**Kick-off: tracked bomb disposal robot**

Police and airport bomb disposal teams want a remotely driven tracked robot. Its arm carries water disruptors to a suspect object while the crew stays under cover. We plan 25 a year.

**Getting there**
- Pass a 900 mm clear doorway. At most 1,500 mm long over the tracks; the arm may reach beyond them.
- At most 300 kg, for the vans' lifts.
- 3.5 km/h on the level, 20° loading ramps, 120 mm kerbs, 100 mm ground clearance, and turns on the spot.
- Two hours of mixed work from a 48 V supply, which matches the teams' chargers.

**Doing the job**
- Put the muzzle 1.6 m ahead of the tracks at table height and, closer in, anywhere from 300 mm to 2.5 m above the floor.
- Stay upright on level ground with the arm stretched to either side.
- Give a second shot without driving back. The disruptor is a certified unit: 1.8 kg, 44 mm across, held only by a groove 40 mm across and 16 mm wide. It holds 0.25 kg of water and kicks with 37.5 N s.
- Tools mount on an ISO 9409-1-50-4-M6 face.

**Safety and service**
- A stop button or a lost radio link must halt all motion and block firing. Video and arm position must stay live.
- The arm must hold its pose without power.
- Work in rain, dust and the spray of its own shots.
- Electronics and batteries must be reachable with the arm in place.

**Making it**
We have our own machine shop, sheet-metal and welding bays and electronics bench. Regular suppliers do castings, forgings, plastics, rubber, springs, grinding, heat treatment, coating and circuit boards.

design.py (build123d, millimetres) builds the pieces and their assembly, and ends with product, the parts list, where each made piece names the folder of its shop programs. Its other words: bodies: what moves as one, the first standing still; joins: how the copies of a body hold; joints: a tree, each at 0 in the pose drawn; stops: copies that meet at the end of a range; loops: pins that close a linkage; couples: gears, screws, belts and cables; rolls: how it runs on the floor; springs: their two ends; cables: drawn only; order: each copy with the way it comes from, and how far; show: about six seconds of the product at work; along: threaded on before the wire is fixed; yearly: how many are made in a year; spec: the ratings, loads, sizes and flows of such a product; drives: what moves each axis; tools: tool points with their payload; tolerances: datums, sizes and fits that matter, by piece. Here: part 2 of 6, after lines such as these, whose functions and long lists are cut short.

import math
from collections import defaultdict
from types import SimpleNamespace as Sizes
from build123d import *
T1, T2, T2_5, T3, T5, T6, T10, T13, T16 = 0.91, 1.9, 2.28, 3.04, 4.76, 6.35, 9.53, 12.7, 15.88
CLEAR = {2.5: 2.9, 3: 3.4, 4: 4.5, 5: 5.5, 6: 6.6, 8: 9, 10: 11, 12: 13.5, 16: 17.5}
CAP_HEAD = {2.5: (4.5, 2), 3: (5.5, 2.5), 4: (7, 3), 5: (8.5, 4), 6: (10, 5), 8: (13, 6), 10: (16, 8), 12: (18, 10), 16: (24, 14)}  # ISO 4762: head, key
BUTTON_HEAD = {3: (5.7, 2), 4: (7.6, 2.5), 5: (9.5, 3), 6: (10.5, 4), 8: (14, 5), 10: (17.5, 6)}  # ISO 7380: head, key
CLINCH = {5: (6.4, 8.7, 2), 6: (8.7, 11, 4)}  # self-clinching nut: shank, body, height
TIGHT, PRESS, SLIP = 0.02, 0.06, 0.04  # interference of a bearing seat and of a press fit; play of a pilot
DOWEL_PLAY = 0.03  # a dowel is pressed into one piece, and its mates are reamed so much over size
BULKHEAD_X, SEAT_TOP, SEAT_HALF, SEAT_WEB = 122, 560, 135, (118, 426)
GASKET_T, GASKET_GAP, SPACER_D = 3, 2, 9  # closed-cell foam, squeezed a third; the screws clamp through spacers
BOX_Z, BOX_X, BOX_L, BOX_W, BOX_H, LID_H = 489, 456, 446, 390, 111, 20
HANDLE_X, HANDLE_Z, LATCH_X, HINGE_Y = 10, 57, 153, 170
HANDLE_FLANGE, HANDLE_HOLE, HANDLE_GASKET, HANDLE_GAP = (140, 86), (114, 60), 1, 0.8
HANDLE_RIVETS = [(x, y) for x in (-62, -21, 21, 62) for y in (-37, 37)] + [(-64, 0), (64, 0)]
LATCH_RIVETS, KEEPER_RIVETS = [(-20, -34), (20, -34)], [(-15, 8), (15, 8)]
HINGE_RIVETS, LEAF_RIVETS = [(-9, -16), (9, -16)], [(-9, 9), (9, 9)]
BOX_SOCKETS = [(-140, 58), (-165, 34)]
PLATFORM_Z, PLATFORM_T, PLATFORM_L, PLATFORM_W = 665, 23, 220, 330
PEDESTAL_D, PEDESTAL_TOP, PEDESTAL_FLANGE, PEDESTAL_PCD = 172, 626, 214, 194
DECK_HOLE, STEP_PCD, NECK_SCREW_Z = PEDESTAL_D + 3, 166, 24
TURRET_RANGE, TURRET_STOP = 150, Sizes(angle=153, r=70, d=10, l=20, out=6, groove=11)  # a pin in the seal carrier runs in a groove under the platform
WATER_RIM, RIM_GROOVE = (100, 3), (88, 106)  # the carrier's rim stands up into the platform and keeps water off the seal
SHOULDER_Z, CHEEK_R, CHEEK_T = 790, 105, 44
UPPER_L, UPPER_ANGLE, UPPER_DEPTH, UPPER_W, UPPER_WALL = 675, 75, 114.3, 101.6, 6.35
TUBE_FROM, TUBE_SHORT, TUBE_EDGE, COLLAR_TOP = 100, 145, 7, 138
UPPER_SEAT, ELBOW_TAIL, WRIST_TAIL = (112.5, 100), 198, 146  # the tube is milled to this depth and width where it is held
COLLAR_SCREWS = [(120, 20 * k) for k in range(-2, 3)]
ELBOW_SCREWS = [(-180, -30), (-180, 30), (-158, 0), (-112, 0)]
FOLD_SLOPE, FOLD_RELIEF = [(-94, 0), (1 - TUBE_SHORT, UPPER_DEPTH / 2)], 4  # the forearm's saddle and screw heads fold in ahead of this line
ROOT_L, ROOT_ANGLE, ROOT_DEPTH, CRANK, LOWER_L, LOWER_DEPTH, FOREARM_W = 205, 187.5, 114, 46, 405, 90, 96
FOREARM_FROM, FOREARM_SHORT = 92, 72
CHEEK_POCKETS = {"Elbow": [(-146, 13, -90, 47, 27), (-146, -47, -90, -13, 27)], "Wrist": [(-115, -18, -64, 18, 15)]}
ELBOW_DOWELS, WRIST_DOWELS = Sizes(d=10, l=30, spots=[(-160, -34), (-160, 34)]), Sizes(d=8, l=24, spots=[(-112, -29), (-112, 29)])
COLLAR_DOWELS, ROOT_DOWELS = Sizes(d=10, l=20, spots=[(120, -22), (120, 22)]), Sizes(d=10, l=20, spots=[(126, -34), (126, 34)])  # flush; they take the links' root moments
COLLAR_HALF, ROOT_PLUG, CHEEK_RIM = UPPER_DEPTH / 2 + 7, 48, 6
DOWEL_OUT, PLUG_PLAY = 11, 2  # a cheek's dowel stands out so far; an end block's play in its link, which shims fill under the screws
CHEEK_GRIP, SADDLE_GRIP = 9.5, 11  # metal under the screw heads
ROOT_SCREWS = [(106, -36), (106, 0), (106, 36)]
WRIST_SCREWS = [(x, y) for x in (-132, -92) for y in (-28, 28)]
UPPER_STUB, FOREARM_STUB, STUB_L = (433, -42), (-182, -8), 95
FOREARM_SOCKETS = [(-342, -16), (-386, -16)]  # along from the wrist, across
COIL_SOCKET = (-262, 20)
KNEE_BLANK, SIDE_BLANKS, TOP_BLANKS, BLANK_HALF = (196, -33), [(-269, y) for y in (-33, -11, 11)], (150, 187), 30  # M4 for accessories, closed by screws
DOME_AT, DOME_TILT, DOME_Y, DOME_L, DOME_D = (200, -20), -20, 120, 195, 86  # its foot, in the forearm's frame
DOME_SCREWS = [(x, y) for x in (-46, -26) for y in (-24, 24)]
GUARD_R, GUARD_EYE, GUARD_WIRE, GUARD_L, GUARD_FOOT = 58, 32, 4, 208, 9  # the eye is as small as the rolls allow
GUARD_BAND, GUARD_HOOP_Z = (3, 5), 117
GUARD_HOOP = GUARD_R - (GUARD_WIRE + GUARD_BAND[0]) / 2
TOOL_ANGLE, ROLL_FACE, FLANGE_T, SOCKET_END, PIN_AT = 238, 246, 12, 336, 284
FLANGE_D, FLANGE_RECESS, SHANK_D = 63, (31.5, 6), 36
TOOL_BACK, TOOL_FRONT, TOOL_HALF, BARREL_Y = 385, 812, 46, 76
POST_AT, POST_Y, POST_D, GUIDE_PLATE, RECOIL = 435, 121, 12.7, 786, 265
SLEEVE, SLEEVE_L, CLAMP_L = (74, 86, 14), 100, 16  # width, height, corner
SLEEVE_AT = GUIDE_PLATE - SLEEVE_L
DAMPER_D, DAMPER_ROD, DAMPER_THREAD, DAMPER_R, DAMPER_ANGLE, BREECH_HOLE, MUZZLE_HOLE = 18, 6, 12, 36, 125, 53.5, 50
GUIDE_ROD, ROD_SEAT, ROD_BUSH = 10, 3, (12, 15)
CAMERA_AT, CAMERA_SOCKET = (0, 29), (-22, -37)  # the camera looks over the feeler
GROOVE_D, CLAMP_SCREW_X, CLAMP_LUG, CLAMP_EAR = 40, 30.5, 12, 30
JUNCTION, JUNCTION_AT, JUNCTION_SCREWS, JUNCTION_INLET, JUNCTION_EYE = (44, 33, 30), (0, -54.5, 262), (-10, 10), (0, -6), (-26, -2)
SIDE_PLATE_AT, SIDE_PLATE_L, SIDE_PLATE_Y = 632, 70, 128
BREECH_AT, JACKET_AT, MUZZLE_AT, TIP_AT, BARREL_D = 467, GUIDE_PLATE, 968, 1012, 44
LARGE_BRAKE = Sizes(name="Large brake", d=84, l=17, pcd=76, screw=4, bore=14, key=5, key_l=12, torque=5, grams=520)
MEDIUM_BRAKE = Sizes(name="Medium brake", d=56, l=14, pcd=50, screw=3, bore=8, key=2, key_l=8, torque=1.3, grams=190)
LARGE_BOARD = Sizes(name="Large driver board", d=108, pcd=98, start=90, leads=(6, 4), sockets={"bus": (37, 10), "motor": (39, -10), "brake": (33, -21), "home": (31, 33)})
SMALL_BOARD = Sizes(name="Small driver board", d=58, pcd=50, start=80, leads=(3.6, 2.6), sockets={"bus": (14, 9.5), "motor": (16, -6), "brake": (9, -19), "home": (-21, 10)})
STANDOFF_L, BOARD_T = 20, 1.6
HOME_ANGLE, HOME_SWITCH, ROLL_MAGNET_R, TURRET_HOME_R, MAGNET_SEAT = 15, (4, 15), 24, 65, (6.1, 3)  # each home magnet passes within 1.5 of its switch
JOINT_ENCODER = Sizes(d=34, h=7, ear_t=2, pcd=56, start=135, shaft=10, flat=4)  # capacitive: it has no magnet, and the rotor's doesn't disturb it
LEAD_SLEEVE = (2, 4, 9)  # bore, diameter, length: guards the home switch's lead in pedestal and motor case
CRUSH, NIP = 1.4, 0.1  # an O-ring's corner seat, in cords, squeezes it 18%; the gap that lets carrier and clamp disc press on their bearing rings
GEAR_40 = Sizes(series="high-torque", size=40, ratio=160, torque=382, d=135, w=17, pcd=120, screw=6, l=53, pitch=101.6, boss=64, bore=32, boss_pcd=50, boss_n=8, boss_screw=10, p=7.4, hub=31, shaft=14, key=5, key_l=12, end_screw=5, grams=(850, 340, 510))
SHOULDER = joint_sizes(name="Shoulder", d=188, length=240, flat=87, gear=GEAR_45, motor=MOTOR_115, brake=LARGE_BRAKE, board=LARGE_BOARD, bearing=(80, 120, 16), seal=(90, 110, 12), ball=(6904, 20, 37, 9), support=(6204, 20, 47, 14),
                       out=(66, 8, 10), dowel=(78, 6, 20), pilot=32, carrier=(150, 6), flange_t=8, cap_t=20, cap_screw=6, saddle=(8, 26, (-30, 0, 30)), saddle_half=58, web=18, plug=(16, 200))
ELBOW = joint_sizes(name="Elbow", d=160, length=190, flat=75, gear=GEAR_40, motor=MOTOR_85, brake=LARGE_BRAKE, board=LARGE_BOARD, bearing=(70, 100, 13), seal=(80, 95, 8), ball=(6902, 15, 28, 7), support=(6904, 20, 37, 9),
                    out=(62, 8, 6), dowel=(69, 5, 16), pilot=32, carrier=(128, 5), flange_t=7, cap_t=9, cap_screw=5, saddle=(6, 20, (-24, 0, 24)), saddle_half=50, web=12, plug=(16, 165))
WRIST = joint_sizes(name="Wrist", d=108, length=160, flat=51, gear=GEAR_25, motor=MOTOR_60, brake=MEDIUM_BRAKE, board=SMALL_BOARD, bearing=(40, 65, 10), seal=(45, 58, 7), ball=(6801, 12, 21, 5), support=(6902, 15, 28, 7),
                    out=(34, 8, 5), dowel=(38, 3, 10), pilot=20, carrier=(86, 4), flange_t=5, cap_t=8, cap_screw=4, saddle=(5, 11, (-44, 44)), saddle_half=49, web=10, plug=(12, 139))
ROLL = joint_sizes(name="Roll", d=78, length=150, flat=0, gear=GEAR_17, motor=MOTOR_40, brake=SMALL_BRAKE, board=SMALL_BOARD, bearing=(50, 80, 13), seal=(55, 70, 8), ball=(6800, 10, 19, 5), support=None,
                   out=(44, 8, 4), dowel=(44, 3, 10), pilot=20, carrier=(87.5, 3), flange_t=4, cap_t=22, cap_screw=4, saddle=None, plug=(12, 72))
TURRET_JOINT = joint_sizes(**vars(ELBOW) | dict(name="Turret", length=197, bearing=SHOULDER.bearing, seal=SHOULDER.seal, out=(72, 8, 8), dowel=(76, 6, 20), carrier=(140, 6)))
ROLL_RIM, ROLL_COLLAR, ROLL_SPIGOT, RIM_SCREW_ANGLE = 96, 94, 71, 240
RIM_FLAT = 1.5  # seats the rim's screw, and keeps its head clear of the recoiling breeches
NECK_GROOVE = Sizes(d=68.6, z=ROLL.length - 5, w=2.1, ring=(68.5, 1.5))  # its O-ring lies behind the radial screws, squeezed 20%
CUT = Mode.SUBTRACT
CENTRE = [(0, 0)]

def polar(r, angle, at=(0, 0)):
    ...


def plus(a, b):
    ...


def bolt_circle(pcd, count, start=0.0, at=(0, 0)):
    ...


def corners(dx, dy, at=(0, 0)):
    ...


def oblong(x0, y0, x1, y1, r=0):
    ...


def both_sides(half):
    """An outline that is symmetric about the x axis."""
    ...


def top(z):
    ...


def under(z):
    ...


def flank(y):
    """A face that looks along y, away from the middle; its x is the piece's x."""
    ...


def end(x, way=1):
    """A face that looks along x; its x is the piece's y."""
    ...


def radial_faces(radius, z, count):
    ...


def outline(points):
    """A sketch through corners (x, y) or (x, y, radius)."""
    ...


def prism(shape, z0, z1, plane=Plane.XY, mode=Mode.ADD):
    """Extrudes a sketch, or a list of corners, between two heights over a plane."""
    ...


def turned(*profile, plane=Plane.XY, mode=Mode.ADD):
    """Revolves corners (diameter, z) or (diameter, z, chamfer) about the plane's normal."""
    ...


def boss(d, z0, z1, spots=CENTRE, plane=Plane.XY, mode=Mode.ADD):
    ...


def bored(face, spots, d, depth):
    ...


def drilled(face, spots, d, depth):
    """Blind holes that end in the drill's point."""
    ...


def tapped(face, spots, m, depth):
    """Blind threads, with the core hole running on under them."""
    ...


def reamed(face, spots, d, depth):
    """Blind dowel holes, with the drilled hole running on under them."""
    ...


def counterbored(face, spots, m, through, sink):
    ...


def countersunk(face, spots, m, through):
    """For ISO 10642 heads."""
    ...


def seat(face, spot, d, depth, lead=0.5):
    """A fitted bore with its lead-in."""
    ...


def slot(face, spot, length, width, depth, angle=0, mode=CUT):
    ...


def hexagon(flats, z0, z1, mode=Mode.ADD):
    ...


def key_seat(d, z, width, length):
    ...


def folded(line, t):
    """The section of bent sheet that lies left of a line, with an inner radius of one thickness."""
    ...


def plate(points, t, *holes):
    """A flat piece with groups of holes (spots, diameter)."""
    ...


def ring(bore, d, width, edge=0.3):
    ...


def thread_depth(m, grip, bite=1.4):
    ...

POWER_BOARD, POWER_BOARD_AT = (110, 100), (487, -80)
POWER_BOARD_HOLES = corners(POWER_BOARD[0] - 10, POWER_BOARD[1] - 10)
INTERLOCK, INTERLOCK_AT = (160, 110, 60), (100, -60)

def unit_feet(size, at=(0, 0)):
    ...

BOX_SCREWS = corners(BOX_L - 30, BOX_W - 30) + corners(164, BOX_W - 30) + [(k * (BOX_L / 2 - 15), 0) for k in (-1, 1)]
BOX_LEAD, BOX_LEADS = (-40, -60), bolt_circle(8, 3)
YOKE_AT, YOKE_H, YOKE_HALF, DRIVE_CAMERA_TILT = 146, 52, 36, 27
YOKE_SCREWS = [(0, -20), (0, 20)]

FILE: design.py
def make_camera_yoke():
    wide, high = YOKE_HALF + T3, YOKE_H + 14
    with BuildPart() as yoke:
        prism(folded([(-wide, high), (-wide, 0), (wide, 0), (wide, high)], T3), -20, 20, Plane.YZ)
        bored(flank(-wide), [(0, YOKE_H)], CLEAR[6], 2 * wide)
        bored(top(T3), YOKE_SCREWS, CLEAR[5], T3)
        bored(top(T3), CENTRE, 12, T3)
    return yoke.part


def box_walls(z):
    """The outer faces of the box: left, right, front and rear, each with y up from height z."""
    ways = [(0, -1, BOX_W / 2), (0, 1, BOX_W / 2), (-1, 0, BOX_L / 2), (1, 0, BOX_L / 2)]
    return [Plane((x * r, y * r, z), x_dir=(-y, x, 0), z_dir=(x, y, 0)) for x, y, r in ways]


def box_shell(high):
    """Floor, front and rear of box or lid; the sides are welded on all round."""
    prism(folded([(-BOX_L / 2, high), (-BOX_L / 2, 0), (BOX_L / 2, 0), (BOX_L / 2, high)], T2), T2 - BOX_W / 2, BOX_W / 2 - T2, Plane.XZ)


def box_side(floor, rim):
    return [(-BOX_L / 2, rim), (-BOX_L / 2, floor, 2 * T2), (BOX_L / 2, floor, 2 * T2), (BOX_L / 2, rim)]


def make_box():
    _, _, front, rear = box_walls(0)
    with BuildPart() as box:
        box_shell(BOX_H - GASKET_GAP)
        bored(front, [plus((y, BOX_H), p) for y in (-HINGE_Y, HINGE_Y) for p in HINGE_RIVETS], 4.1, T2)
        bored(rear, BOX_SOCKETS, 12.2, T2)
        bored(top(T2), BOX_SCREWS, CLEAR[4], T2)
        bored(top(T2), unit_feet(INTERLOCK, INTERLOCK_AT), CLEAR[4], T2)
        bored(top(T2), [BOX_LEAD], 20, T2)
    return box.part


def make_box_side():
    handle = (HANDLE_X, HANDLE_Z)
    with BuildPart() as side:
        add(plate(box_side(0, BOX_H - GASKET_GAP), T2, ([plus(handle, p) for p in HANDLE_RIVETS] + [plus((LATCH_X, BOX_H), p) for p in LATCH_RIVETS], 4.1)))
        prism([(*p, 8) for p in corners(*HANDLE_HOLE, handle)], 0, T2, mode=CUT)
    return side.part


def make_handle_gasket():
    """The rivets squeeze it a fifth"""
    with BuildPart() as gasket:
        add(plate([(*p, 8) for p in corners(*HANDLE_FLANGE)], HANDLE_GASKET, (HANDLE_RIVETS, 4)))
        prism([(*p, 8) for p in corners(*HANDLE_HOLE)], 0, HANDLE_GASKET, mode=CUT)
    return gasket.part


def make_lid():
    """Drawn open side up."""
    with BuildPart() as lid:
        box_shell(LID_H)
        bored(box_walls(LID_H)[2], [(hinge + x, -y) for hinge in (-HINGE_Y, HINGE_Y) for x, y in LEAF_RIVETS], 4.1, T2)
    return lid.part


def make_lid_side():
    return plate(box_side(BOX_H + LID_H, BOX_H), T2, ([plus((LATCH_X, BOX_H), p) for p in KEEPER_RIVETS], 4.1))


# ---------------------------------------------------------------- Joint drives
# z runs from the output face into the drum


TURRET_HOME, STOP_PIN_AT = polar(TURRET_HOME_R, HOME_ANGLE), polar(TURRET_STOP.r, HOME_ANGLE + 180)
HOME_WAY = Vector(*TURRET_HOME, TURRET_JOINT.z_bearing + 2), Vector(*polar(GEAR_40.pcd / 2, HOME_ANGLE), TURRET_JOINT.z_spline)  # the lead slants past the bearing
HOME_MOUTH = Plane(HOME_WAY[0], z_dir=HOME_WAY[1] - HOME_WAY[0])
RIM_SCREW = Plane((*polar(ROLL_RIM / 2 - RIM_FLAT, RIM_SCREW_ANGLE), 6.5), x_dir=(0, 0, 1), z_dir=(*polar(1, RIM_SCREW_ANGLE), 0))
ENCODER_SCREWS = bolt_circle(JOINT_ENCODER.pcd, 2, JOINT_ENCODER.start)


def spline_screws(j):
    """Nine screws hold the circular spline and the motor case; three long ones also draw the end shield on.
    As the shield overhangs the case, the long ones are tightened to a quarter of the others' torque."""
    spots = bolt_circle(j.gear.pcd, 12, 60)
    return [p for k, p in enumerate(spots) if k % 4], spots[::4]


def carrier_grip(j):
    return j.z_bearing + 1 - j.carrier[1] - 0.5


def saddle_screws(j, middle=0.0):
    return [(side * j.saddle[1], middle + z) for side in (-1, 1) for z in j.saddle[2]]


def home_spot(j):
    """Where the home switch's lead passes circular spline and motor case; the roll's switch lies in line with it."""
    return polar(j.gear.pcd / 2, HOME_ANGLE)


def home_tip(j):
    """The switch faces the magnet in the roll's clamp disc, or in the turret's platform."""
    return Vector(*home_spot(j), j.z_cup) if j is ROLL else Vector(*TURRET_HOME, 1.5)


def drum(j, skin):
    """A joint's housing; skin is its outer profile from the output end on."""
    g, front, rear = j.gear, j.z_bearing + 2, skin[-1][1]
    fit, room = j.bearing[1], math.ceil(g.pitch + 1.5)
    lip = [(room, j.z_disc)] if j is SHOULDER else [(room, j.z_cup), (fit - 6, j.z_cup), (fit - 6, j.z_disc)]
    deepest = max(thread_depth(g.screw, g.w + j.flange_t), thread_depth(g.screw, j.z_brake - j.z_spline, 1.2))
    with BuildPart() as housing:
        turned((fit, front, CRUSH * j.cord - NIP), *skin, (g.d + 1, rear, CRUSH * j.cord if j.support else 0.5), (g.d + 1, j.z_case + j.flange_t + 2), (g.d, j.z_case + j.flange_t), (g.d, j.z_spline), (room, j.z_spline),
               *lip, (fit, j.z_disc))
        tapped(under(front), bolt_circle(j.carrier[0], 6, 30), j.carrier[1], thread_depth(j.carrier[1], carrier_grip(j)))
        tapped(top(j.z_spline), bolt_circle(g.pcd, 12), g.screw, deepest)
        if j.support:
            tapped(top(rear), bolt_circle(j.cap_pcd, 6, 30), j.cap_screw, thread_depth(j.cap_screw, j.cap_t - j.cap_screw - 0.5))
    return housing.part


def pitch_drum(j):
    """With a flat that keys the link's saddle and seats the plug."""
    with BuildPart() as housing:
        add(drum(j, [(j.d, j.z_bearing + 2, 0.5), (j.d, j.z_cap, 0.5)]))
        prism(oblong(j.flat, -50, j.d, 50), j.length / 2 - j.saddle_half - 0.2, j.z_cap, mode=CUT)
        bored(end(j.flat), saddle_screws(j, j.length / 2), j.saddle[0], j.flat / 2)
        bored(end(j.flat), [(0, j.plug[1])], j.plug[0], j.flat / 2)
    return housing.part


def make_pedestal():
    """The turret drive's housing, output end up."""
    j, step, foot = TURRET_JOINT, PLATFORM_Z - PEDESTAL_TOP, PLATFORM_Z - SEAT_TOP
    waist = [(j.d, foot + 14), (j.gear.d + 9, foot + 14), (j.gear.d + 9, j.z_cap - 16), (j.d, j.z_cap - 16)]
    with BuildPart() as pedestal:
        add(drum(j, [(j.d, j.z_bearing + 2, 0.5), (j.d, step), (PEDESTAL_D, step, 0.5), (PEDESTAL_D, foot - 12), (PEDESTAL_FLANGE, foot - 12, 1), (PEDESTAL_FLANGE, foot, 0.5),
                     (j.d, foot), *waist, (j.d, j.z_cap, 1)]))
        bored(top(foot), bolt_circle(PEDESTAL_PCD, 12, 15), CLEAR[8], 12)
        boss(LEAD_SLEEVE[1], -1, (HOME_WAY[1] - HOME_WAY[0]).length + 1, plane=HOME_MOUTH, mode=CUT)
        tapped(under(step), bolt_circle(STEP_PCD, 12, 15), 3, 7)
        for face in radial_faces(j.d / 2, NECK_SCREW_Z, 6):
            tapped(face, CENTRE, 4, 9.2)
    return pedestal.part


def neck_screws(radius):
    """Radial screw faces round the roll housing's spigot."""
    return radial_faces(radius, ROLL.z_cap + ROLL.cap_t / 2, 4)


def make_roll_housing():
    j, spigot, (low, high) = ROLL, ROLL_SPIGOT - SLIP, (NECK_GROOVE.z + k * NECK_GROOVE.w / 2 for k in (-1, 1))
    with BuildPart() as housing:
        add(drum(j, [(ROLL_COLLAR, j.z_bearing + 2, 0.3), (ROLL_COLLAR, j.z_disc), (j.d, j.z_cup + 8), (j.d, j.z_cap, 0.5),
                     (spigot, j.z_cap), (spigot, low), (NECK_GROOVE.d, low), (NECK_GROOVE.d, high), (spigot, high), (spigot, j.length, 1)]))
        bored(top(j.z_spline), [home_spot(j)], HOME_SWITCH[0] + 0.1, j.z_spline - j.z_cup)
        bored(end(j.d / 2), [(0, j.plug[1])], 18, 1.5)
        bored(end(j.d / 2), [(0, j.plug[1])], j.plug[0], 15)
        for face in neck_screws(j.d / 2):
            bored(face, CENTRE, 4, 12)
    return housing.part


def seal_carrier(j, d):
    """Clamps the output bearing's outer ring, which pilots it."""
    back = j.z_bearing + 2 - NIP
    with BuildPart() as carrier:
        turned((j.seal[0] + 2, 1), (d, 1, 0.5), (d, back, 0.5), (j.bearing[1] + SLIP, back, 0.3), (j.bearing[1] + SLIP, j.z_bearing), (j.seal[1], j.z_bearing, 0.5), (j.seal[1], 2.5), (j.seal[0] + 2, 2.5))
        counterbored(under(1), bolt_circle(j.carrier[0], 6, 30), j.carrier[1], back, j.carrier[1] + 0.5)
    return carrier.part


def boss_t(g):
    return round(0.084 * g.pitch, 1)


def output_screws(j):
    return bolt_circle(j.out[0], j.out[1], 180 / j.out[1])


def output_dowels(j):
    return bolt_circle(j.dowel[0], 2)


def output_hub(j):
    """Its seat is shorter than the bearing, so that the clamp disc presses the inner ring. The seal's track is ground, and the hub nickel plated."""
    g, m, back = j.gear, j.out[2], j.z_disc - NIP
    with BuildPart() as hub:
        turned((0, -3), (j.pilot - SLIP, -3, 0.5), (j.pilot - SLIP, 0), (j.seal[0], 0, 1), (j.seal[0], j.z_bearing), (j.bearing[0] + TIGHT, j.z_bearing), (j.bearing[0] + TIGHT, back, 0.5),
               (g.bore, back, 0.5), (g.bore, 4), (0, 4))
        tapped(under(0), output_screws(j), m, 1.9 * m)
        reamed(under(0), output_dowels(j), j.dowel[1], 1.5 * j.dowel[1])
        tapped(top(back), bolt_circle(g.boss_pcd, g.boss_n), g.boss_screw, thread_depth(g.boss_screw, boss_t(g) + 5, 1))
    return hub.part


def clamp_disc(j):
    """Lies between hub and flexspline, pilots both, and clamps the bearing's inner ring."""
    g, pilot, rim = j.gear, j.gear.bore - SLIP, j.bearing[0] + (7 if j is ROLL else 6)
    with BuildPart() as disc:
        turned((g.bore - 5, -3), (pilot, -3, 0.5), (pilot, 0), (rim, 0, 0.3), (rim, 4, 0.3), (g.boss, 4), (g.boss, 5), (pilot, 5), (pilot, 8, 0.5), (g.bore - 5, 8))
        bored(top(5), bolt_circle(g.boss_pcd, g.boss_n), CLEAR[g.boss_screw], 5)
        if j is ROLL:
            bored(top(4), [polar(ROLL_MAGNET_R, HOME_ANGLE)], *MAGNET_SEAT)
    return disc.part


def board_holes(board):
    return bolt_circle(board.pcd, 3, board.start)


def lead_holes(j):
    """The notches in the end shield's rim, into which the leads are laid with their plugs on: spots and width. The roll's bus lead has one of its own."""
    return [polar(j.gear.pcd / 2 - 1, a) for a in ((0, 24) if j is ROLL else (0,))], 10 if j.brake is LARGE_BRAKE else 5.5


def motor_case(j):
    """Its rim is g6 in the drum's H7 bore. That leaves the shaft 0.02 off the gear's axis, which the wave generator's Oldham coupling takes up."""
    g, m, ball = j.gear, j.motor, j.ball
    wall, inner = m.d + 6, j.z_front + ball[3]
    with BuildPart() as case:
        turned((math.ceil(g.pitch + 1), j.z_case), (g.d - SLIP, j.z_case, 0.5), (g.d - SLIP, j.z_case + j.flange_t, 0.3), (wall, j.z_case + j.flange_t), (wall, j.z_rear + 2, 0.3),
               (m.d + 0.05, j.z_rear + 2, 0.5), (m.d + 0.05, j.z_stack), (m.d - 2.5, j.z_stack), (m.d - 2.5, inner), (ball[2] - TIGHT / 2, inner, 0.3), (ball[2] - TIGHT / 2, j.z_front), (ball[2] - 3, j.z_front),
               (ball[2] - 3, j.z_hub + 1), (g.hub + 3, j.z_hub + 1), (g.hub + 3, j.z_case + 1), (math.ceil(g.pitch + 1), j.z_case + 1))
        bored(top(j.z_case + j.flange_t), bolt_circle(g.pcd, 12), CLEAR[g.screw], j.flange_t)
        if j in (ELBOW, ROLL):
            bored(top(j.z_case + j.flange_t), [home_spot(j)], LEAD_SLEEVE[1], j.flange_t)
        prism(oblong(m.d / 2 - 3, -5, m.d / 2 + 6, 5), j.z_rear - 5, j.z_rear + 2, mode=CUT)  # the leads leave here
    return case.part


def end_shield(j):
    g, ball, spigot = j.gear, j.ball, j.motor.d + 0.05 - SLIP
    spots, width = lead_holes(j)
    with BuildPart() as shield:
        turned((ball[2] - TIGHT / 2, j.z_rear, 0.3), (spigot, j.z_rear, 0.3), (spigot, j.z_rear + 2), (g.d, j.z_rear + 2, 0.3), (g.d, j.z_brake, 0.3), (ball[2] - 3, j.z_brake), (ball[2] - 3, j.z_brake - 2.9), (ball[2] - TIGHT / 2, j.z_brake - 2.9))
        face, through = top(j.z_brake), j.z_brake - j.z_rear
        bored(face, spline_screws(j)[1], CLEAR[g.screw], through)
        bored(face, bolt_circle(j.brake.pcd, 3, 30), j.brake.screw, through)
        if j.brake is not MEDIUM_BRAKE:
            bored(face, board_holes(j.board), 3, through)
        for x, y in spots:
            angle = math.degrees(math.atan2(y, x))
            slot(face, polar(width, angle, (x, y)), 3 * width, width, through, angle)
    return shield.part


def rotor_shaft(j):
    g, m, b = j.gear, j.motor, j.brake
    fit, collar, tail = j.ball[1] + TIGHT / 2, j.ball[1] + 3, j.z_board - 3
    inner, back = j.z_front + j.ball[3], j.z_stack + m.stack
    with BuildPart() as shaft:
        turned((0, j.z_spline), (g.shaft - TIGHT / 2, j.z_spline, 0.4), (g.shaft - TIGHT / 2, j.z_hub), (fit, j.z_hub), (fit, inner), (collar, inner), (collar, j.z_stack), (m.bore - SLIP, j.z_stack, 0.5), (m.bore - SLIP, back),
               (m.bore + 3, back), (m.bore + 3, back + 2), (collar, back + 2), (collar, j.z_rear), (fit, j.z_rear), (fit, j.z_brake - 2), (b.bore - TIGHT, j.z_brake), (b.bore - TIGHT, tail, 0.3),
               (6.1, tail), (6.1, tail - 3), (0, tail - 3))
        if m.bore > 50:
            bored(top(back + 2), bolt_circle((m.bore + collar) / 2, 6), round((m.bore - collar) / 2 - 6), m.stack + 2)
        key_seat(g.shaft, (j.z_spline + j.z_hub) / 2, g.key, g.key_l)
        key_seat(b.bore, j.z_brake + 7, b.key, b.key_l)
        tapped(under(j.z_spline), CENTRE, g.end_screw, thread_depth(g.end_screw, 1.5))
    return shaft.part


def end_cap(j):
    """Closes the drum and holds the bearing and the encoder that run on the stub axle."""
    ball = j.support
    floor = j.cap_t - ball[3]
    low = min(-5, floor - 2)
    hollow = [(ball[2] - 4, floor - 2), (j.gear.d - 9, floor - 2), (j.gear.d - 9, low)] if floor - 2 > low else [(ball[2] - 4, low)]
    with BuildPart() as cap:
        turned(*hollow, (j.gear.d + 1 - 2 * SLIP, low, 0.5), (j.gear.d + 1 - 2 * SLIP, 0), (j.d, 0, 0.5), (j.d, j.cap_t, 0.5), (ball[2] - TIGHT / 2, j.cap_t, 0.5), (ball[2] - TIGHT / 2, floor), (ball[2] - 4, floor))
        counterbored(top(j.cap_t), bolt_circle(j.cap_pcd, 6, 30), j.cap_screw, j.cap_t, j.cap_screw + 0.5)
        tapped(under(floor - 2), ENCODER_SCREWS, 3, 5)
    return cap.part


def encoder_face(j):
    """The end cap's inner face."""
    return under(j.length - j.support[3] - 2)


def stub_axle(j):
    """Pressed into the cheek, whose inner face is z = 0; the flat on its tip holds the joint encoder's hub.
    It slides in the drum's bearing, which floats on it: the cheek comes off by hand, and the link's width may stray by 1."""
    ball, web, tip, fit = j.support, j.web, -3 - j.support[3] - JOINT_ENCODER.h, j.support[1] - TIGHT
    with BuildPart() as stub:
        turned((0, tip), (JOINT_ENCODER.shaft - SLIP, tip, 0.5), (JOINT_ENCODER.shaft - SLIP, -2 - ball[3]), (fit, -2 - ball[3], 0.5), (fit, 0),
               (j.pilot + PRESS, 0, 0.5), (j.pilot + PRESS, web), (j.pilot + 6, web), (j.pilot + 6, web + 3, 0.5), (0, web + 3))
        prism(oblong(JOINT_ENCODER.flat, -10, 10, 10), tip, tip + JOINT_ENCODER.h, mode=CUT)
        if j is ELBOW:
            tapped(top(web + 3), CENTRE, 6, 13)
    return stub.part


def driver_board(board):
    with BuildPart() as bare:
        boss(board.d, 0, BOARD_T)
        bored(top(BOARD_T), board_holes(board), 3.2, BOARD_T)
        prism(oblong(board.d / 2 - 5, -30, board.d, 30), 0, BOARD_T, mode=CUT)  # the leads pass this flat
    return bare.part


def make_large_driver_board():
    return driver_board(LARGE_BOARD)


def make_small_driver_board():
    return driver_board(SMALL_BOARD)


def make_power_board():
    return plate(corners(*POWER_BOARD), BOARD_T, (POWER_BOARD_HOLES, 3.2))


def make_shoulder_drum():
    return pitch_drum(SHOULDER)


def make_shoulder_seal_carrier():
    return seal_carrier(SHOULDER, SHOULDER.d)


def make_shoulder_output_hub():
    return output_hub(SHOULDER)


def make_shoulder_clamp_disc():
    return clamp_disc(SHOULDER)


def make_shoulder_motor_case():
    return motor_case(SHOULDER)


def make_shoulder_end_shield():
    return end_shield(SHOULDER)


def make_shoulder_rotor_shaft():
    return rotor_shaft(SHOULDER)


def make_shoulder_end_cap():
    return end_cap(SHOULDER)


def make_shoulder_stub_axle():
    return stub_axle(SHOULDER)


def make_elbow_drum():
    return pitch_drum(ELBOW)


def make_elbow_seal_carrier():
    return seal_carrier(ELBOW, ELBOW.d)


def make_elbow_output_hub():
    return output_hub(ELBOW)


def make_elbow_clamp_disc():
    return clamp_disc(ELBOW)


def make_elbow_motor_case():
    return motor_case(ELBOW)


def make_elbow_end_shield():
    return end_shield(ELBOW)


def make_elbow_rotor_shaft():
    return rotor_shaft(ELBOW)


def make_elbow_end_cap():
    return end_cap(ELBOW)


def make_elbow_stub_axle():
    return stub_axle(ELBOW)


def make_turret_seal_carrier():
    """Also holds the home switch and the stop pin"""
    j, (rim, high) = TURRET_JOINT, WATER_RIM
    with BuildPart() as carrier:
        add(seal_carrier(j, j.d))
        turned((j.seal[0] + 2, 1), (j.seal[0] + 2, -high), (rim, -high, 2), (rim, 1))
        bored(under(1), [(TURRET_HOME[0], -TURRET_HOME[1])], HOME_SWITCH[0] + 0.1, j.z_bearing + 1)
        bored(under(1), [(STOP_PIN_AT[0], -STOP_PIN_AT[1])], TURRET_STOP.d, j.z_bearing + 1)
    return carrier.part


def make_turret_output_hub():
    return output_hub(TURRET_JOINT)


def make_turret_clamp_disc():
    return clamp_disc(TURRET_JOINT)


def make_wrist_drum():
    return pitch_drum(WRIST)


def make_wrist_seal_carrier():
    return seal_carrier(WRIST, WRIST.d)


def make_wrist_output_hub():
    return output_hub(WRIST)


def make_wrist_clamp_disc():
    return clamp_disc(WRIST)


def make_wrist_motor_case():
    return motor_case(WRIST)


def make_wrist_end_shield():
    return end_shield(WRIST)


def make_wrist_rotor_shaft():
    return rotor_shaft(WRIST)


def make_wrist_end_cap():
    return end_cap(WRIST)


def make_wrist_stub_axle():
    return stub_axle(WRIST)


def make_roll_seal_carrier():
    with BuildPart() as carrier:
        add(seal_carrier(ROLL, ROLL_RIM))
        split(bisect_by=RIM_SCREW, keep=Keep.BOTTOM)
        tapped(RIM_SCREW, CENTRE, 5, 7.3)
    return carrier.part


def make_roll_output_hub():
    return output_hub(ROLL)


def make_roll_clamp_disc():
    return clamp_disc(ROLL)


def make_roll_motor_case():
    return motor_case(ROLL)


def make_roll_end_shield():
    return end_shield(ROLL)


def make_roll_rotor_shaft():
    return rotor_shaft(ROLL)


# ---------------------------------------------------------------- Turret and arm
# A link's x runs along it and its z to the robot's left.

CHEEK_FOOT = PLATFORM_Z + PLATFORM_T - SHOULDER_Z
CHEEK_SCREWS, CHEEK_SCREW_Z = (-74, -36, 36, 74), 32
CHEEK_DOWELS, FOOT_DOWEL_D, CHEEK_FACES = (-98.5, 98.5), 6, (-SHOULDER.length / 2 - 1, SHOULDER.length / 2)
FOOT_SCREWS, FOOT_DOWELS = ([(x, y + math.copysign(out, y)) for y in CHEEK_FACES for x in row] for row, out in ((CHEEK_SCREWS, CHEEK_SCREW_Z), (CHEEK_DOWELS, CHEEK_T / 2)))
COVER_D, COVER_PCD, CLIP_OFFSET, CLIP_H = 112, 98, 27, 40
SHOULDER_CLIP = polar(CLIP_OFFSET, -45)

def make_platform():
    j, stop = TURRET_JOINT, TURRET_STOP
    swing = stop.angle - math.degrees((stop.groove - stop.d) / 2 / stop.r)
    with BuildPart() as platform:
        prism([(*p, 3) for p in corners(PLATFORM_L, PLATFORM_W)], 0, PLATFORM_T)
        seat(under(0), (0, 0), j.pilot, 4)
        counterbored(top(PLATFORM_T), output_screws(j), j.out[2], PLATFORM_T, j.out[2] + 1)
        counterbored(under(0), [(x, -y) for x, y in FOOT_SCREWS], 8, PLATFORM_T, 8.5)
        reamed(top(PLATFORM_T), FOOT_DOWELS, FOOT_DOWEL_D, 10)
        reamed(under(0), output_dowels(j), j.dowel[1] + DOWEL_PLAY, 12)
        bored(under(0), [TURRET_HOME], *MAGNET_SEAT)
        turned((RIM_GROOVE[0], 0), (RIM_GROOVE[1], 0), (RIM_GROOVE[1], WATER_RIM[1] + 1), (RIM_GROOVE[0], WATER_RIM[1] + 1), mode=CUT)
        with BuildSketch(under(0)):
            with BuildLine(mode=Mode.PRIVATE):
                way = CenterArc((0, 0), stop.r, HOME_ANGLE + 180 - swing, 2 * swing)
            SlotArc(way, stop.groove)
        extrude(amount=-stop.out - 1, mode=CUT)
        for y in (-112, 112):
            prism([(*p, 10) for p in corners(190, 50, (0, y))], 0, 13, mode=CUT)
    return platform.part


def make_shoulder_cheek():
    """z runs outward from its inner face."""
    web, rim = SHOULDER.web, 13
    with BuildPart() as cheek:
        with BuildSketch():
            Circle(CHEEK_R)
            Rectangle(2 * CHEEK_R, CHEEK_R, align=(Align.CENTER, Align.MAX), mode=CUT)
            Rectangle(2 * CHEEK_R, -CHEEK_FOOT, align=(Align.CENTER, Align.MAX))
        extrude(amount=CHEEK_T)
        with BuildSketch(top(web - 6)) as pocket:
            Circle(CHEEK_R - rim)
            Rectangle(2 * CHEEK_R, CHEEK_R, align=(Align.CENTER, Align.MAX), mode=CUT)
            Rectangle(2 * (CHEEK_R - rim), -CHEEK_FOOT - 8, align=(Align.CENTER, Align.MAX))
            fillet(pocket.vertices().group_by(Axis.Y)[0], 8.5)
            Circle(COVER_D / 2, mode=CUT)
        extrude(amount=CHEEK_T, mode=CUT)
        bored(top(CHEEK_T), CENTRE, 86, CHEEK_T - web)
        seat(top(web), (0, 0), SHOULDER.pilot, web)
        bored(top(web), output_screws(SHOULDER), CLEAR[SHOULDER.out[2]], web)
        bored(top(web), output_dowels(SHOULDER), SHOULDER.dowel[1] + DOWEL_PLAY, web)
        reamed(flank(CHEEK_FOOT), [(x, CHEEK_T / 2) for x in CHEEK_DOWELS], FOOT_DOWEL_D + DOWEL_PLAY, 11)
        tapped(top(CHEEK_T), bolt_circle(COVER_PCD, 6), 4, 9)
        bored(flank(CHEEK_FOOT), [(x, CHEEK_SCREW_Z) for x in CHEEK_SCREWS], CLEAR[8], 8)
    return cheek.part


def make_shoulder_cover():
    with BuildPart() as cover:
        boss(COVER_D, 0, T6)
        countersunk(top(T6), bolt_circle(COVER_PCD, 6), 4, T6)
        bored(top(T6), [SHOULDER_CLIP], 6, T6)
    return cover.part


def saddle_seat(j):
    """Cuts the drum, with its flat, out of a saddle."""
    with BuildSketch(mode=Mode.PRIVATE) as shape:
        Circle(j.d / 2 + 0.7)
        with Locations((j.flat, 0)):
            Rectangle(j.d, j.d, align=(Align.MIN, Align.CENTER), mode=CUT)
        fillet(shape.vertices().group_by(Axis.X)[-1], 8.5)
    prism(shape.sketch, -j.length, j.length, mode=CUT)


def make_shoulder_saddle():
    half, deep = SHOULDER.saddle_half, COLLAR_HALF
    with BuildPart() as saddle:
        prism([(*p, 4) for p in corners(2 * deep, 2 * half)], 72, COLLAR_TOP, Plane.YZ)
        saddle_seat(SHOULDER)
        prism(corners(UPPER_SEAT[0] + 0.15, UPPER_SEAT[1] + 0.1), TUBE_FROM, COLLAR_TOP, Plane.YZ, CUT)
        bored(end(COLLAR_TOP), corners(UPPER_SEAT[0] - 9, UPPER_SEAT[1] - 9), 13, COLLAR_TOP - TUBE_FROM)  # clears the tube's corners
        bored(end(TUBE_FROM), saddle_screws(SHOULDER), CLEAR[8], 20)
        bored(top(half), COLLAR_SCREWS, CLEAR[6], 2 * half)
        bored(flank(deep), COLLAR_DOWELS.spots, COLLAR_DOWELS.d, 2 * deep)
    return saddle.part


def make_upper_arm():
    with BuildPart() as tube:
        prism([(*p, TUBE_EDGE) for p in corners(UPPER_DEPTH, UPPER_W)], TUBE_FROM, UPPER_L - TUBE_SHORT, Plane.YZ)
        prism([(*p, TUBE_EDGE - UPPER_WALL) for p in corners(UPPER_DEPTH - 2 * UPPER_WALL, UPPER_W - 2 * UPPER_WALL)], 0, UPPER_L, Plane.YZ, CUT)
        for side in (-1, 1):
            prism(oblong(TUBE_FROM, side * UPPER_SEAT[0] / 2, COLLAR_TOP + 1, side * UPPER_DEPTH), -UPPER_W, UPPER_W, mode=CUT)
            for start, stop in ((TUBE_FROM, COLLAR_TOP + 1), (UPPER_L - ELBOW_TAIL - 1, UPPER_L)):
                prism(oblong(start, side * UPPER_SEAT[1] / 2, stop, side * UPPER_W), -UPPER_DEPTH, UPPER_DEPTH, Plane.XZ, CUT)
        bored(top(UPPER_W / 2), [plus((UPPER_L, 0), p) for p in ELBOW_DOWELS.spots], ELBOW_DOWELS.d + DOWEL_PLAY, UPPER_W)
        bored(top(UPPER_W / 2), COLLAR_SCREWS, 6, UPPER_W)
        bored(flank(UPPER_DEPTH / 2), COLLAR_DOWELS.spots, COLLAR_DOWELS.d + DOWEL_PLAY, UPPER_DEPTH)
        bored(top(UPPER_W / 2), [plus((UPPER_L, 0), p) for p in ELBOW_SCREWS[:3]], CLEAR[8], UPPER_W)
        bored(top(UPPER_W / 2), [UPPER_STUB], 16, UPPER_WALL)
    return tube.part


FOREARM_IN = FOREARM_W / 2 - T5
UPPER_PLUG, FOREARM_PLUG = UPPER_W / 2 - UPPER_WALL - T1, FOREARM_IN - T1  # half widths


def link_shim(x0, x1, half, *holes):
    """Its thickness is picked to fill the gap in the link as extruded or welded"""
    return plate(oblong(x0, -half, x1, half, 2), T1, *holes)


def make_elbow_shim():
    return link_shim(-189, -TUBE_SHORT - 1, 45, (ELBOW_SCREWS[:3], CLEAR[8]), (ELBOW_DOWELS.spots, ELBOW_DOWELS.d + 1))


def make_root_shim():
    return link_shim(FOREARM_FROM + 1, FOREARM_FROM + ROOT_PLUG - 1, 48, (ROOT_SCREWS, CLEAR[6]), (ROOT_DOWELS.spots, ROOT_DOWELS.d + 1))


def make_wrist_shim():
    return link_shim(-139, -FOREARM_SHORT - 1, 36.5, (WRIST_SCREWS, CLEAR[6]), (WRIST_DOWELS.spots, WRIST_DOWELS.d + 1))


def make_elbow_block():
    """Closes the upper arm between the elbow's cheeks; its front slopes away so that the forearm can fold."""
    deep, half, plug = UPPER_DEPTH / 2, UPPER_SEAT[1] / 2, UPPER_PLUG
    with BuildPart() as block:
        prism([(-TUBE_SHORT, -deep), (FOLD_SLOPE[0][0], -deep, 2), (*FOLD_SLOPE[0], 2), FOLD_SLOPE[1], (-TUBE_SHORT, deep)], -half, half)
        prism([(*p, 4) for p in corners(UPPER_DEPTH - 2 * UPPER_WALL - PLUG_PLAY, 2 * plug)], -190, -TUBE_SHORT, Plane.YZ)
        prism([(*p, 9) for p in corners(88, 2 * plug - 28)], -190, -146, Plane.YZ, CUT)
        bored(top(plug), ELBOW_SCREWS[:3], 8, 2 * plug)
        bored(top(plug), ELBOW_DOWELS.spots, ELBOW_DOWELS.d, 2 * plug)
        bored(top(half), [(-120, -31)], 36, 2 * half)
        for face in (top(half), under(-half)):
            tapped(face, ELBOW_SCREWS[3:], 8, 23)
    return block.part


def fork_cheek(j, side, depth, tail, knee, screws, m, dowels, driven):
    """A cranked cheek that reaches from a link's side out round the next drum. The driven one is bolted to the output hub; the other holds the stub axle."""
    inner = j.length / 2 + (0 if driven else 1)
    outer, r = inner + j.web, j.d / 2
    with BuildPart() as cheek:
        with BuildSketch(top(side)) as shape:
            Circle(r)
            Rectangle(tail, depth, align=(Align.MAX, Align.CENTER))
            offset(amount=12)
            offset(amount=-12)
        extrude(amount=outer + 4 - side)
        prism(oblong(-r - 4, -2 * r, 2 * r, 2 * r), side, inner, mode=CUT)
        with BuildSketch(mode=Mode.PRIVATE) as panel:
            add(outline(oblong(-r - 2, -2 * r, 2 * r, 2 * r)))
            if j is ELBOW:  # a rim stands round its sunk face
                add(offset(shape.sketch_local, -CHEEK_RIM, mode=Mode.PRIVATE), mode=Mode.INTERSECT)
                fillet(panel.vertices().group_by(Axis.X)[0], 8.5)
        prism(panel.sketch, outer, outer + 4, mode=CUT)
        prism([(-tail, side + 8), (-knee, outer + 4), (-tail, outer + 4)], -r, r, Plane.XZ, CUT)
        for *window, deep in CHEEK_POCKETS[j.name]:
            prism(oblong(*window, 8.5), side, side + deep, mode=CUT)
        if j is ELBOW:  # its inner face is relieved ahead of the block's slope; the driven cheek is fitted turned over
            near, far = (Vector(x, -y if driven else y) for x, y in FOLD_SLOPE)
            beyond = near * 2 - far
            prism([(far.X, far.Y), (beyond.X, beyond.Y), (beyond.X, far.Y)], side, side + FOLD_RELIEF, mode=CUT)
        counterbored(top(outer + 4), screws, m, outer + 4 - side, outer + 4 - side - CHEEK_GRIP)
        reamed(under(side), dowels.spots, dowels.d + DOWEL_PLAY, DOWEL_OUT + 1)
        if driven:
            seat(under(inner), (0, 0), j.pilot, 4)
            bored(top(outer), output_dowels(j), j.dowel[1] + DOWEL_PLAY, outer - inner)
            counterbored(top(outer), output_screws(j), j.out[2], outer - inner, 4)
        else:
            seat(top(outer), (0, 0), j.pilot, outer - inner)
    return cheek.part


def make_elbow_drive_cheek():
    return fork_cheek(ELBOW, UPPER_SEAT[1] / 2, UPPER_DEPTH - 4, ELBOW_TAIL, 96, ELBOW_SCREWS, 8, ELBOW_DOWELS, True)


def make_elbow_bearing_cheek():
    return fork_cheek(ELBOW, UPPER_SEAT[1] / 2, UPPER_DEPTH - 4, ELBOW_TAIL, 96, ELBOW_SCREWS, 8, ELBOW_DOWELS, False)


def make_wrist_drive_cheek():
    return fork_cheek(WRIST, FOREARM_W / 2, LOWER_DEPTH - 8, WRIST_TAIL, 68, WRIST_SCREWS, 6, WRIST_DOWELS, True)


def make_wrist_bearing_cheek():
    return fork_cheek(WRIST, FOREARM_W / 2, LOWER_DEPTH - 8, WRIST_TAIL, 68, WRIST_SCREWS, 6, WRIST_DOWELS, False)


SADDLE_TOP = -ROOT_DEPTH / 2 - 11
WRIST_AT = polar(LOWER_L, CRANK, (ROOT_L, 0))


def blank_rows(*stations):
    return [(x, z) for x in stations for z in (-BLANK_HALF, BLANK_HALF)]


def make_elbow_saddle():
    with BuildPart() as saddle:
        prism(oblong(SADDLE_TOP, -ELBOW.saddle_half, ROOT_DEPTH / 2 + 1, ELBOW.saddle_half, 4), 60, FOREARM_FROM, Plane.YZ)
        saddle_seat(ELBOW)
        prism([(*p, 4) for p in corners(ROOT_DEPTH - 2 * T3 - PLUG_PLAY, 2 * FOREARM_PLUG)], FOREARM_FROM, FOREARM_FROM + ROOT_PLUG, Plane.YZ)
        prism([(*p, 9) for p in corners(96, 66)], ELBOW.flat + SADDLE_GRIP, FOREARM_FROM + ROOT_PLUG, Plane.YZ, CUT)
        bored(end(ELBOW.flat + SADDLE_GRIP), saddle_screws(ELBOW), CLEAR[6], 20)
        bored(top(FOREARM_IN), ROOT_SCREWS, 6, 2 * FOREARM_IN)
        bored(top(FOREARM_IN), ROOT_DOWELS.spots, ROOT_DOWELS.d, 2 * FOREARM_IN)
    return saddle.part


def from_wrist(spot):
    """A spot along and across the lower forearm, in the forearm's frame."""
    return polar(spot[1], CRANK + 90, polar(spot[0], CRANK, WRIST_AT))


def forearm_edge(side):
    """From the root over the knee to the wrist end: side -1 is the top edge, 1 the lower one."""
    y, tip = side * ROOT_DEPTH / 2, from_wrist((-FOREARM_SHORT, side * LOWER_DEPTH / 2))
    return [(FOREARM_FROM, y), (tip[0] - (tip[1] - y) / math.tan(math.radians(CRANK)), y), tip]


FOREARM_TOP = Plane((*from_wrist((0, -LOWER_DEPTH / 2)), 0), x_dir=(*polar(1, CRANK), 0), z_dir=(*polar(1, CRANK - 90), 0))
LEFT_BLANKS = [KNEE_BLANK, *map(from_wrist, SIDE_BLANKS)]


def forearm_side(*holes):
    return plate(forearm_edge(-1) + forearm_edge(1)[::-1], T5, (ROOT_SCREWS + [from_wrist(p) for p in WRIST_SCREWS], CLEAR[6]), ([from_wrist(p) for p in WRIST_DOWELS.spots], WRIST_DOWELS.d + DOWEL_PLAY),
                 (ROOT_DOWELS.spots, ROOT_DOWELS.d + DOWEL_PLAY), *holes)


def make_left_forearm_side():
    return forearm_side(([from_wrist(FOREARM_STUB)], 16), (LEFT_BLANKS, 4))


def make_right_forearm_side():
    return forearm_side(([polar(y, DOME_TILT + 90, polar(x, DOME_TILT, DOME_AT)) for x, y in DOME_SCREWS], 4))


def make_top_web():
    with BuildPart() as web:
        prism(folded(forearm_edge(-1), T3), -FOREARM_IN, FOREARM_IN)
        bored(FOREARM_TOP, FOREARM_SOCKETS + [COIL_SOCKET], 12, T3)
        bored(flank(-ROOT_DEPTH / 2), blank_rows(*TOP_BLANKS), 4, T3)
    return web.part


def make_lower_web():
    with BuildPart() as web:
        prism(folded(forearm_edge(1)[::-1], T3), -FOREARM_IN, FOREARM_IN)
    return web.part


def make_wrist_block():
    """Closes the forearm and takes the screws of the wrist's cheeks"""
    half = FOREARM_PLUG
    with BuildPart() as block:
        prism([(*p, 4) for p in corners(LOWER_DEPTH - 2 * T3 - PLUG_PLAY, 2 * half)], -140, -FOREARM_SHORT, Plane.YZ)
        prism([(*p, 12) for p in corners(74, 2 * half - 22)], -140, -FOREARM_SHORT - 6, Plane.YZ, CUT)
        bored(top(half), WRIST_SCREWS, 6, 2 * half)
        bored(top(half), WRIST_DOWELS.spots, WRIST_DOWELS.d, 2 * half)
    return block.part


ROLL_PLACE = Plane((ROLL_FACE, 0, 0), x_dir=(0, 0, 1), z_dir=(-1, 0, 0)).location


def make_wrist_neck():
    mouth, foot = ROLL_FACE - ROLL.z_cap, WRIST.flat + SADDLE_GRIP
    with BuildPart() as neck:
        prism([(*p, 4) for p in corners(ROLL.d + 2, 2 * WRIST.saddle_half)], 40, foot, Plane.YZ)
        saddle_seat(WRIST)
        boss(ROLL.d, foot, mouth, plane=Plane.YZ)
        bored(end(mouth), CENTRE, ROLL_SPIGOT - 3, mouth - foot)
        seat(end(mouth), (0, 0), ROLL_SPIGOT, ROLL.cap_t + 1, 1)
        bored(end(foot), saddle_screws(WRIST), CLEAR[5], 20)
        for face in neck_screws(ROLL.d / 2):
            bored(Plane(ROLL_PLACE * face.location), CENTRE, CLEAR[4], 6)
    return neck.part


DOME_FOOT = Plane((0, 0, -DOME_Y), x_dir=(0, 1, 0), z_dir=(1, 0, 0))
GUARD_SPOTS = bolt_circle(2 * GUARD_R, 4, 45)


def make_dome_bracket():
    """x runs along the camera's axis from its foot."""
    side = -FOREARM_W / 2
    with BuildPart() as bracket:
        prism(folded([(0, -DOME_Y - 50), (0, side), (-56, side)], T5), -50, 50, Plane.XZ)
        bored(top(side), DOME_SCREWS, CLEAR[4], T5)
        bored(DOME_FOOT, bolt_circle(56, 4, 45), CLEAR[4], T5)
        bored(DOME_FOOT, CENTRE, 30, T5)
        bored(DOME_FOOT, GUARD_SPOTS, CLEAR[4], T5)
    return bracket.part


GUARD_BEND, GUARD_BEND_R = 50, 60
GUARD_TIP = (GUARD_R - GUARD_EYE - GUARD_BEND_R * (1 - math.cos(math.radians(GUARD_BEND)))) / math.sin(math.radians(GUARD_BEND))
GUARD_STRAIGHT = GUARD_L - GUARD_BEND_R * math.sin(math.radians(GUARD_BEND)) - GUARD_TIP * math.cos(math.radians(GUARD_BEND))


def make_guard_rib():
    with BuildPart() as rib:
        with BuildLine(Plane.XZ) as path:
            leg = Line((GUARD_R, -GUARD_FOOT), (GUARD_R, GUARD_STRAIGHT))
            bow = JernArc(leg @ 1, leg % 1, GUARD_BEND_R, GUARD_BEND)
            Line(bow @ 1, bow @ 1 + (bow % 1) * (GUARD_TIP - GUARD_WIRE / 2))
        with BuildSketch(top(-GUARD_FOOT)), Locations((GUARD_R, 0)):
            Circle(GUARD_WIRE / 2)
        sweep(path=path.line)
    return rib.part


def make_guard_eye():
    with BuildPart() as wire:
        Torus(GUARD_EYE, GUARD_WIRE / 2)
    return wire.part


def make_guard_hoop():
    thick, high = GUARD_BAND
    with BuildPart() as hoop:
        boss(2 * GUARD_HOOP + thick, -high / 2, high / 2)
        bored(top(high / 2), CENTRE, 2 * GUARD_HOOP - thick, high)
    return hoop.part


# ---------------------------------------------------------------- Tool
# z runs along the barrels from the wrist axis, x to the robot's left, y to the tool's top.

FLANGE_SCREWS, FLANGE_DOWEL, FLANGE_DOWEL_HOLE = bolt_circle(50, 4, 45), (0, 25), 6 - TIGHT / 2  # ISO 9409-1-50-4-M6
SOCKET_AT = ROLL_FACE + FLANGE_T
BARRELS = [(BARREL_Y, 0), (-BARREL_Y, 0)]
DAMPER_SPOTS, ROD_SPOTS, CLAMP_EARS = bolt_circle(2 * DAMPER_R, 2, DAMPER_ANGLE), bolt_circle(2 * DAMPER_R, 2, 180 - DAMPER_ANGLE), bolt_circle(2 * CLAMP_EAR, 2, 90)  # round a barrel
GAS_SPRINGS, GUIDE_RODS = ([plus(barrel, spot) for barrel in BARRELS for spot in spots] for spots in (DAMPER_SPOTS, ROD_SPOTS))
ROD_FROM, ROD_TO = TOOL_BACK + T10 - ROD_SEAT, GUIDE_PLATE + ROD_SEAT
DAMPER_NOSE = GUIDE_PLATE - 14
DAMPER_PISTON = DAMPER_NOSE - RECOIL - 16
EDGE_SCREWS, SHANK_SCREWS = (-112, 112), bolt_circle(56, 4, 45)
BACK_SCREWS = (*EDGE_SCREWS, -36, 36)
TOOL_PLATE_SCREWS = [(z + T10 / 2, y) for z, row in ((TOOL_BACK, BACK_SCREWS), (GUIDE_PLATE, EDGE_SCREWS)) for y in row]
TOOL_PLATE_SCREWS += corners(SIDE_PLATE_L - 24, 2 * SIDE_PLATE_Y, (SIDE_PLATE_AT, 0)) + [(POST_AT, -POST_Y), (POST_AT, POST_Y)]


def make_tool_flange():
    """ISO 9409-1-50-4-M6: 63 h8 rim, 31.5 H7 recess and a reamed dowel hole."""
    recess, floor = FLANGE_RECESS[0], FLANGE_T - FLANGE_RECESS[1]
    with BuildPart() as flange:
        turned((ROLL.pilot, 0, 0.5), (FLANGE_D - SLIP, 0, 0.5), (FLANGE_D - SLIP, FLANGE_T, 0.5), (recess, FLANGE_T, 0.5), (recess, floor), (ROLL.pilot, floor, 0.5))
        counterbored(top(FLANGE_T), output_screws(ROLL), 4, FLANGE_T, 6)
        bored(top(FLANGE_T), FLANGE_SCREWS, 6, FLANGE_T)
        bored(top(FLANGE_T), [FLANGE_DOWEL], FLANGE_DOWEL_HOLE, FLANGE_T)
        bored(top(FLANGE_T), output_dowels(ROLL), ROLL.dowel[1] + DOWEL_PLAY, FLANGE_T)
    return flange.part


def make_tool_socket():
    with BuildPart() as socket:
        prism(both_sides([(38, 22), (22, 38), (-22, 38), (-38, 22)]), ROLL_FACE + 1, SOCKET_END)
        seat(under(ROLL_FACE + 1), (0, 0), FLANGE_D, FLANGE_T - 1)
        seat(top(SOCKET_END), (0, 0), SHANK_D, SOCKET_END - PIN_AT + 14, 0.5)
        counterbored(top(SOCKET_END), FLANGE_SCREWS, 6, SOCKET_END - SOCKET_AT, SOCKET_END - SOCKET_AT - 30)
        drilled(under(SOCKET_AT), [(0, -FLANGE_DOWEL[1])], 6.1, 8)
        seat(end(38), (0, PIN_AT), 10, 38, CRUSH)
        bored(end(-38, -1), [(0, -PIN_AT)], 8, 38)
        tapped(flank(-38), [(x, JUNCTION_AT[2] + JUNCTION[2] / 2) for x in JUNCTION_SCREWS], 4, 9)
    return socket.part


def make_tool_shank():
    with BuildPart() as shank:
        turned((20, PIN_AT - 13), (SHANK_D - SLIP, PIN_AT - 13, 1), (SHANK_D - SLIP, SOCKET_END), (42, SOCKET_END), (42, TOOL_BACK - 8), (69, TOOL_BACK - 8, 1), (69, TOOL_BACK), (30 - SLIP, TOOL_BACK), (30 - SLIP, TOOL_BACK + 4, 0.5), (20, TOOL_BACK + 4))
        bored(top(TOOL_BACK), SHANK_SCREWS, CLEAR[6], 8)
        bored(end(20), [(0, PIN_AT)], 10, 40)
    return shank.part


def make_locking_pin():
    """z runs out of the socket's left face; its tip screws into the far wall, and an O-ring under its head keeps it from shaking loose."""
    with BuildPart() as pin:
        turned((0, -72), (8, -72, 1), (8, -57), (6.2, -57), (6.2, -54), (10 - SLIP, -54), (10 - SLIP, 0), (16, 0), (16, 2), (30, 2, 1), (30, 9, 2), (0, 9))
    return pin.part


def cross_plate(inner, screws, *holes):
    """The guide rods sit in its inner face."""
    with BuildPart() as bar:
        add(plate([(*p, 2) for p in corners(238, 2 * TOOL_HALF)], T10, (GUIDE_RODS, CLEAR[5]), *holes))
        boss(GUIDE_ROD, inner - ROD_SEAT, inner + ROD_SEAT, GUIDE_RODS, mode=CUT)
        for side in (-1, 1):
            tapped(flank(side * TOOL_HALF), [(x, -side * T10 / 2) for x in screws], 5, 11)
    return bar.part


def make_back_plate():
    """Breeches and dampers run back through it."""
    with BuildPart() as bar:
        add(cross_plate(T10, BACK_SCREWS, (BARRELS, BREECH_HOLE), (CENTRE, 30), (SHANK_SCREWS, 6), ([CAMERA_SOCKET], 8)))
        for spot in BARRELS:
            slot(top(T10), spot, 2 * DAMPER_R + DAMPER_D + 1.5, DAMPER_D + 1.5, T10, DAMPER_ANGLE)
    return bar.part


def make_tool_post():
    with BuildPart() as post:
        boss(POST_D, -TOOL_HALF, TOOL_HALF)
        for face in (top(TOOL_HALF), under(-TOOL_HALF)):
            tapped(face, CENTRE, 5, 11)
    return post.part


def make_guide_plate():
    """Holds the dampers' rods and the camera; muzzles and feeler run back through it."""
    with BuildPart() as bar:
        add(cross_plate(0, EDGE_SCREWS, (BARRELS, MUZZLE_HOLE), (GAS_SPRINGS, CLEAR[5]), ([CAMERA_AT], 12.2)))
        prism(corners(2 * BARREL_Y, 16), 0, T10, mode=CUT)
        prism(oblong(-40, -30, 40, 14, 8), 0, T10, mode=CUT)
    return bar.part


def make_tool_plate():
    """x runs along the barrels."""
    edge = [(TOOL_BACK - 4, POST_Y + 8, 6), (450, POST_Y + 8, 10), (480, 94, 10), (570, 94, 6), (592, 138, 6), (660, 138, 6), (684, 150, 10), (716, 124, 10), (TOOL_FRONT - 12, 120, 10), (TOOL_FRONT, 100, 10)]
    with BuildPart() as sheet:
        prism(both_sides(edge), 0, T2_5)
        prism(both_sides([(446, 56, 8), (485, 56, 8), (525, 25, 8)]), 0, T2_5, mode=CUT)
        prism(oblong(400, -56, 424, 56, 6), 0, T2_5, mode=CUT)
        for x, length, rows in ((762, 54, (27, 59, 91)), (668, 54, (27, 59, 91)), (575, 50, (20, 60))):
            for y in (*rows, *[-y for y in rows]):
                slot(top(T2_5), (x, y), length, 9, T2_5)
        bored(top(T2_5), TOOL_PLATE_SCREWS, CLEAR[5], T2_5)
    return sheet.part


def make_tool_side_plate():
    with BuildPart() as side:
        prism([(*p, 2) for p in corners(SIDE_PLATE_L, 2 * TOOL_HALF)], 0, T10)
        prism(oblong(-20, -24, 20, 24, 6), 0, T10, mode=CUT)
        for way in (-1, 1):
            tapped(flank(way * TOOL_HALF), [(x * (SIDE_PLATE_L / 2 - 12), -way * T10 / 2) for x in (-1, 1)], 5, 11)
    return side.part


def make_barrel_sleeve():
    """Carries a barrel on two guide rods. With the two damper tubes that screw into it, it doubles the mass that recoils"""
    with BuildPart() as sleeve:
        prism([(*p, SLEEVE[2]) for p in corners(*SLEEVE[:2])], 0, SLEEVE_L)
        seat(under(0), (0, 0), BARREL_D + SLIP, SLEEVE_L)
        bored(top(SLEEVE_L), ROD_SPOTS, ROD_BUSH[0], SLEEVE_L)
        bored(top(SLEEVE_L), DAMPER_SPOTS, DAMPER_THREAD, SLEEVE_L)
        boss(DAMPER_D + 0.5, 0, DAMPER_NOSE - SLEEVE_AT, DAMPER_SPOTS, mode=CUT)
        tapped(under(0), CLAMP_EARS, 6, 16)
    return sleeve.part


def make_barrel_clamp():
    """One of two like halves that are screwed together in the barrel's groove; its ear is screwed to the sleeve"""
    half = [(36, 0.5), (36, CLAMP_LUG, 1), (23, CLAMP_LUG, 4.2), (17, 19, 6), (7, 24, 4.2), (7, CLAMP_EAR + 7, 5)]
    with BuildPart() as clamp:
        prism(half + [(-p[0], *p[1:]) for p in reversed(half)], 0, CLAMP_L)
        bored(top(CLAMP_L), CENTRE, GROOVE_D, CLAMP_L)
        bored(top(CLAMP_L), CLAMP_EARS[:1], CLEAR[6], CLAMP_L)
        bored(flank(CLAMP_LUG), [(CLAMP_SCREW_X, -CLAMP_L / 2)], CLEAR[5], CLAMP_LUG)
        bored(flank(CLAMP_LUG), [(-CLAMP_SCREW_X, -CLAMP_L / 2)], 5, CLAMP_LUG)
    return clamp.part


# ---------------------------------------------------------------- Standard parts


def make_cap_screw(m, length):
    head, key = CAP_HEAD[m]
    with BuildPart() as screw:
        turned((0, -length), (m, -length, 0.12 * m), (m, 0), (head, 0), (head, m, 0.1 * m), (0, m))
        hexagon(key, 0.45 * m, m, CUT)
    return screw.part


def make_button_screw(m, length):
    head, key = BUTTON_HEAD[m]
    with BuildPart() as screw:
        turned((0, -length), (m, -length, 0.12 * m), (m, 0), (head, 0), (head, 0.1 * m), (0.8 * head, 0.36 * m), (0.45 * head, 0.55 * m), (0, 0.55 * m))
        hexagon(key, 0.1 * m, m, CUT)
    return screw.part


def make_countersunk_screw(m, length):
    with BuildPart() as screw:
        turned((0, -length), (m, -length, 0.1 * m), (m, -0.62 * m), (2.24 * m, 0), (0, 0))
        hexagon(BUTTON_HEAD[m][1], -0.44 * m, 0, CUT)
    return screw.part


def make_set_screw(m, length):
    with BuildPart() as screw:
        turned((0, -length), (m, -length, 0.4), (m, 0, 0.2), (0, 0))
        hexagon(m / 2, -2, 0, CUT)
    return screw.part


def make_shoulder_screw(length):
    """ISO 7379, 8 across, M6."""
    with BuildPart() as screw:
        turned((0, -length - 11), (6, -length - 11, 0.7), (6, -length), (7.97, -length), (7.97, 0), (13, 0), (13, 5.5, 0.6), (0, 5.5))
        hexagon(4, 2.2, 5.5, CUT)
    return screw.part


def make_nut(m, flats, high):
    with BuildPart() as nut:
        hexagon(flats, 0, high)
        bored(top(high), CENTRE, m, high)
    return nut.part


def make_clinch_nut(m):
    shank, body, high = CLINCH[m]
    with BuildPart() as nut:
        turned((m, -0.9), (shank, -0.9), (shank, 0), (body, 0), (body, high), (m, high))
    return nut.part


def make_washer(m):
    return ring(m + 0.3, 4 * m, 1.5, 0.1)


def make_rivet(grip):
    with BuildPart() as rivet:
        turned((0, -grip - 2.4), (4, -grip - 2), (7, -grip), (4, -grip), (4, 0), (7, 0), (4, 2), (0, 2.4))
    return rivet.part
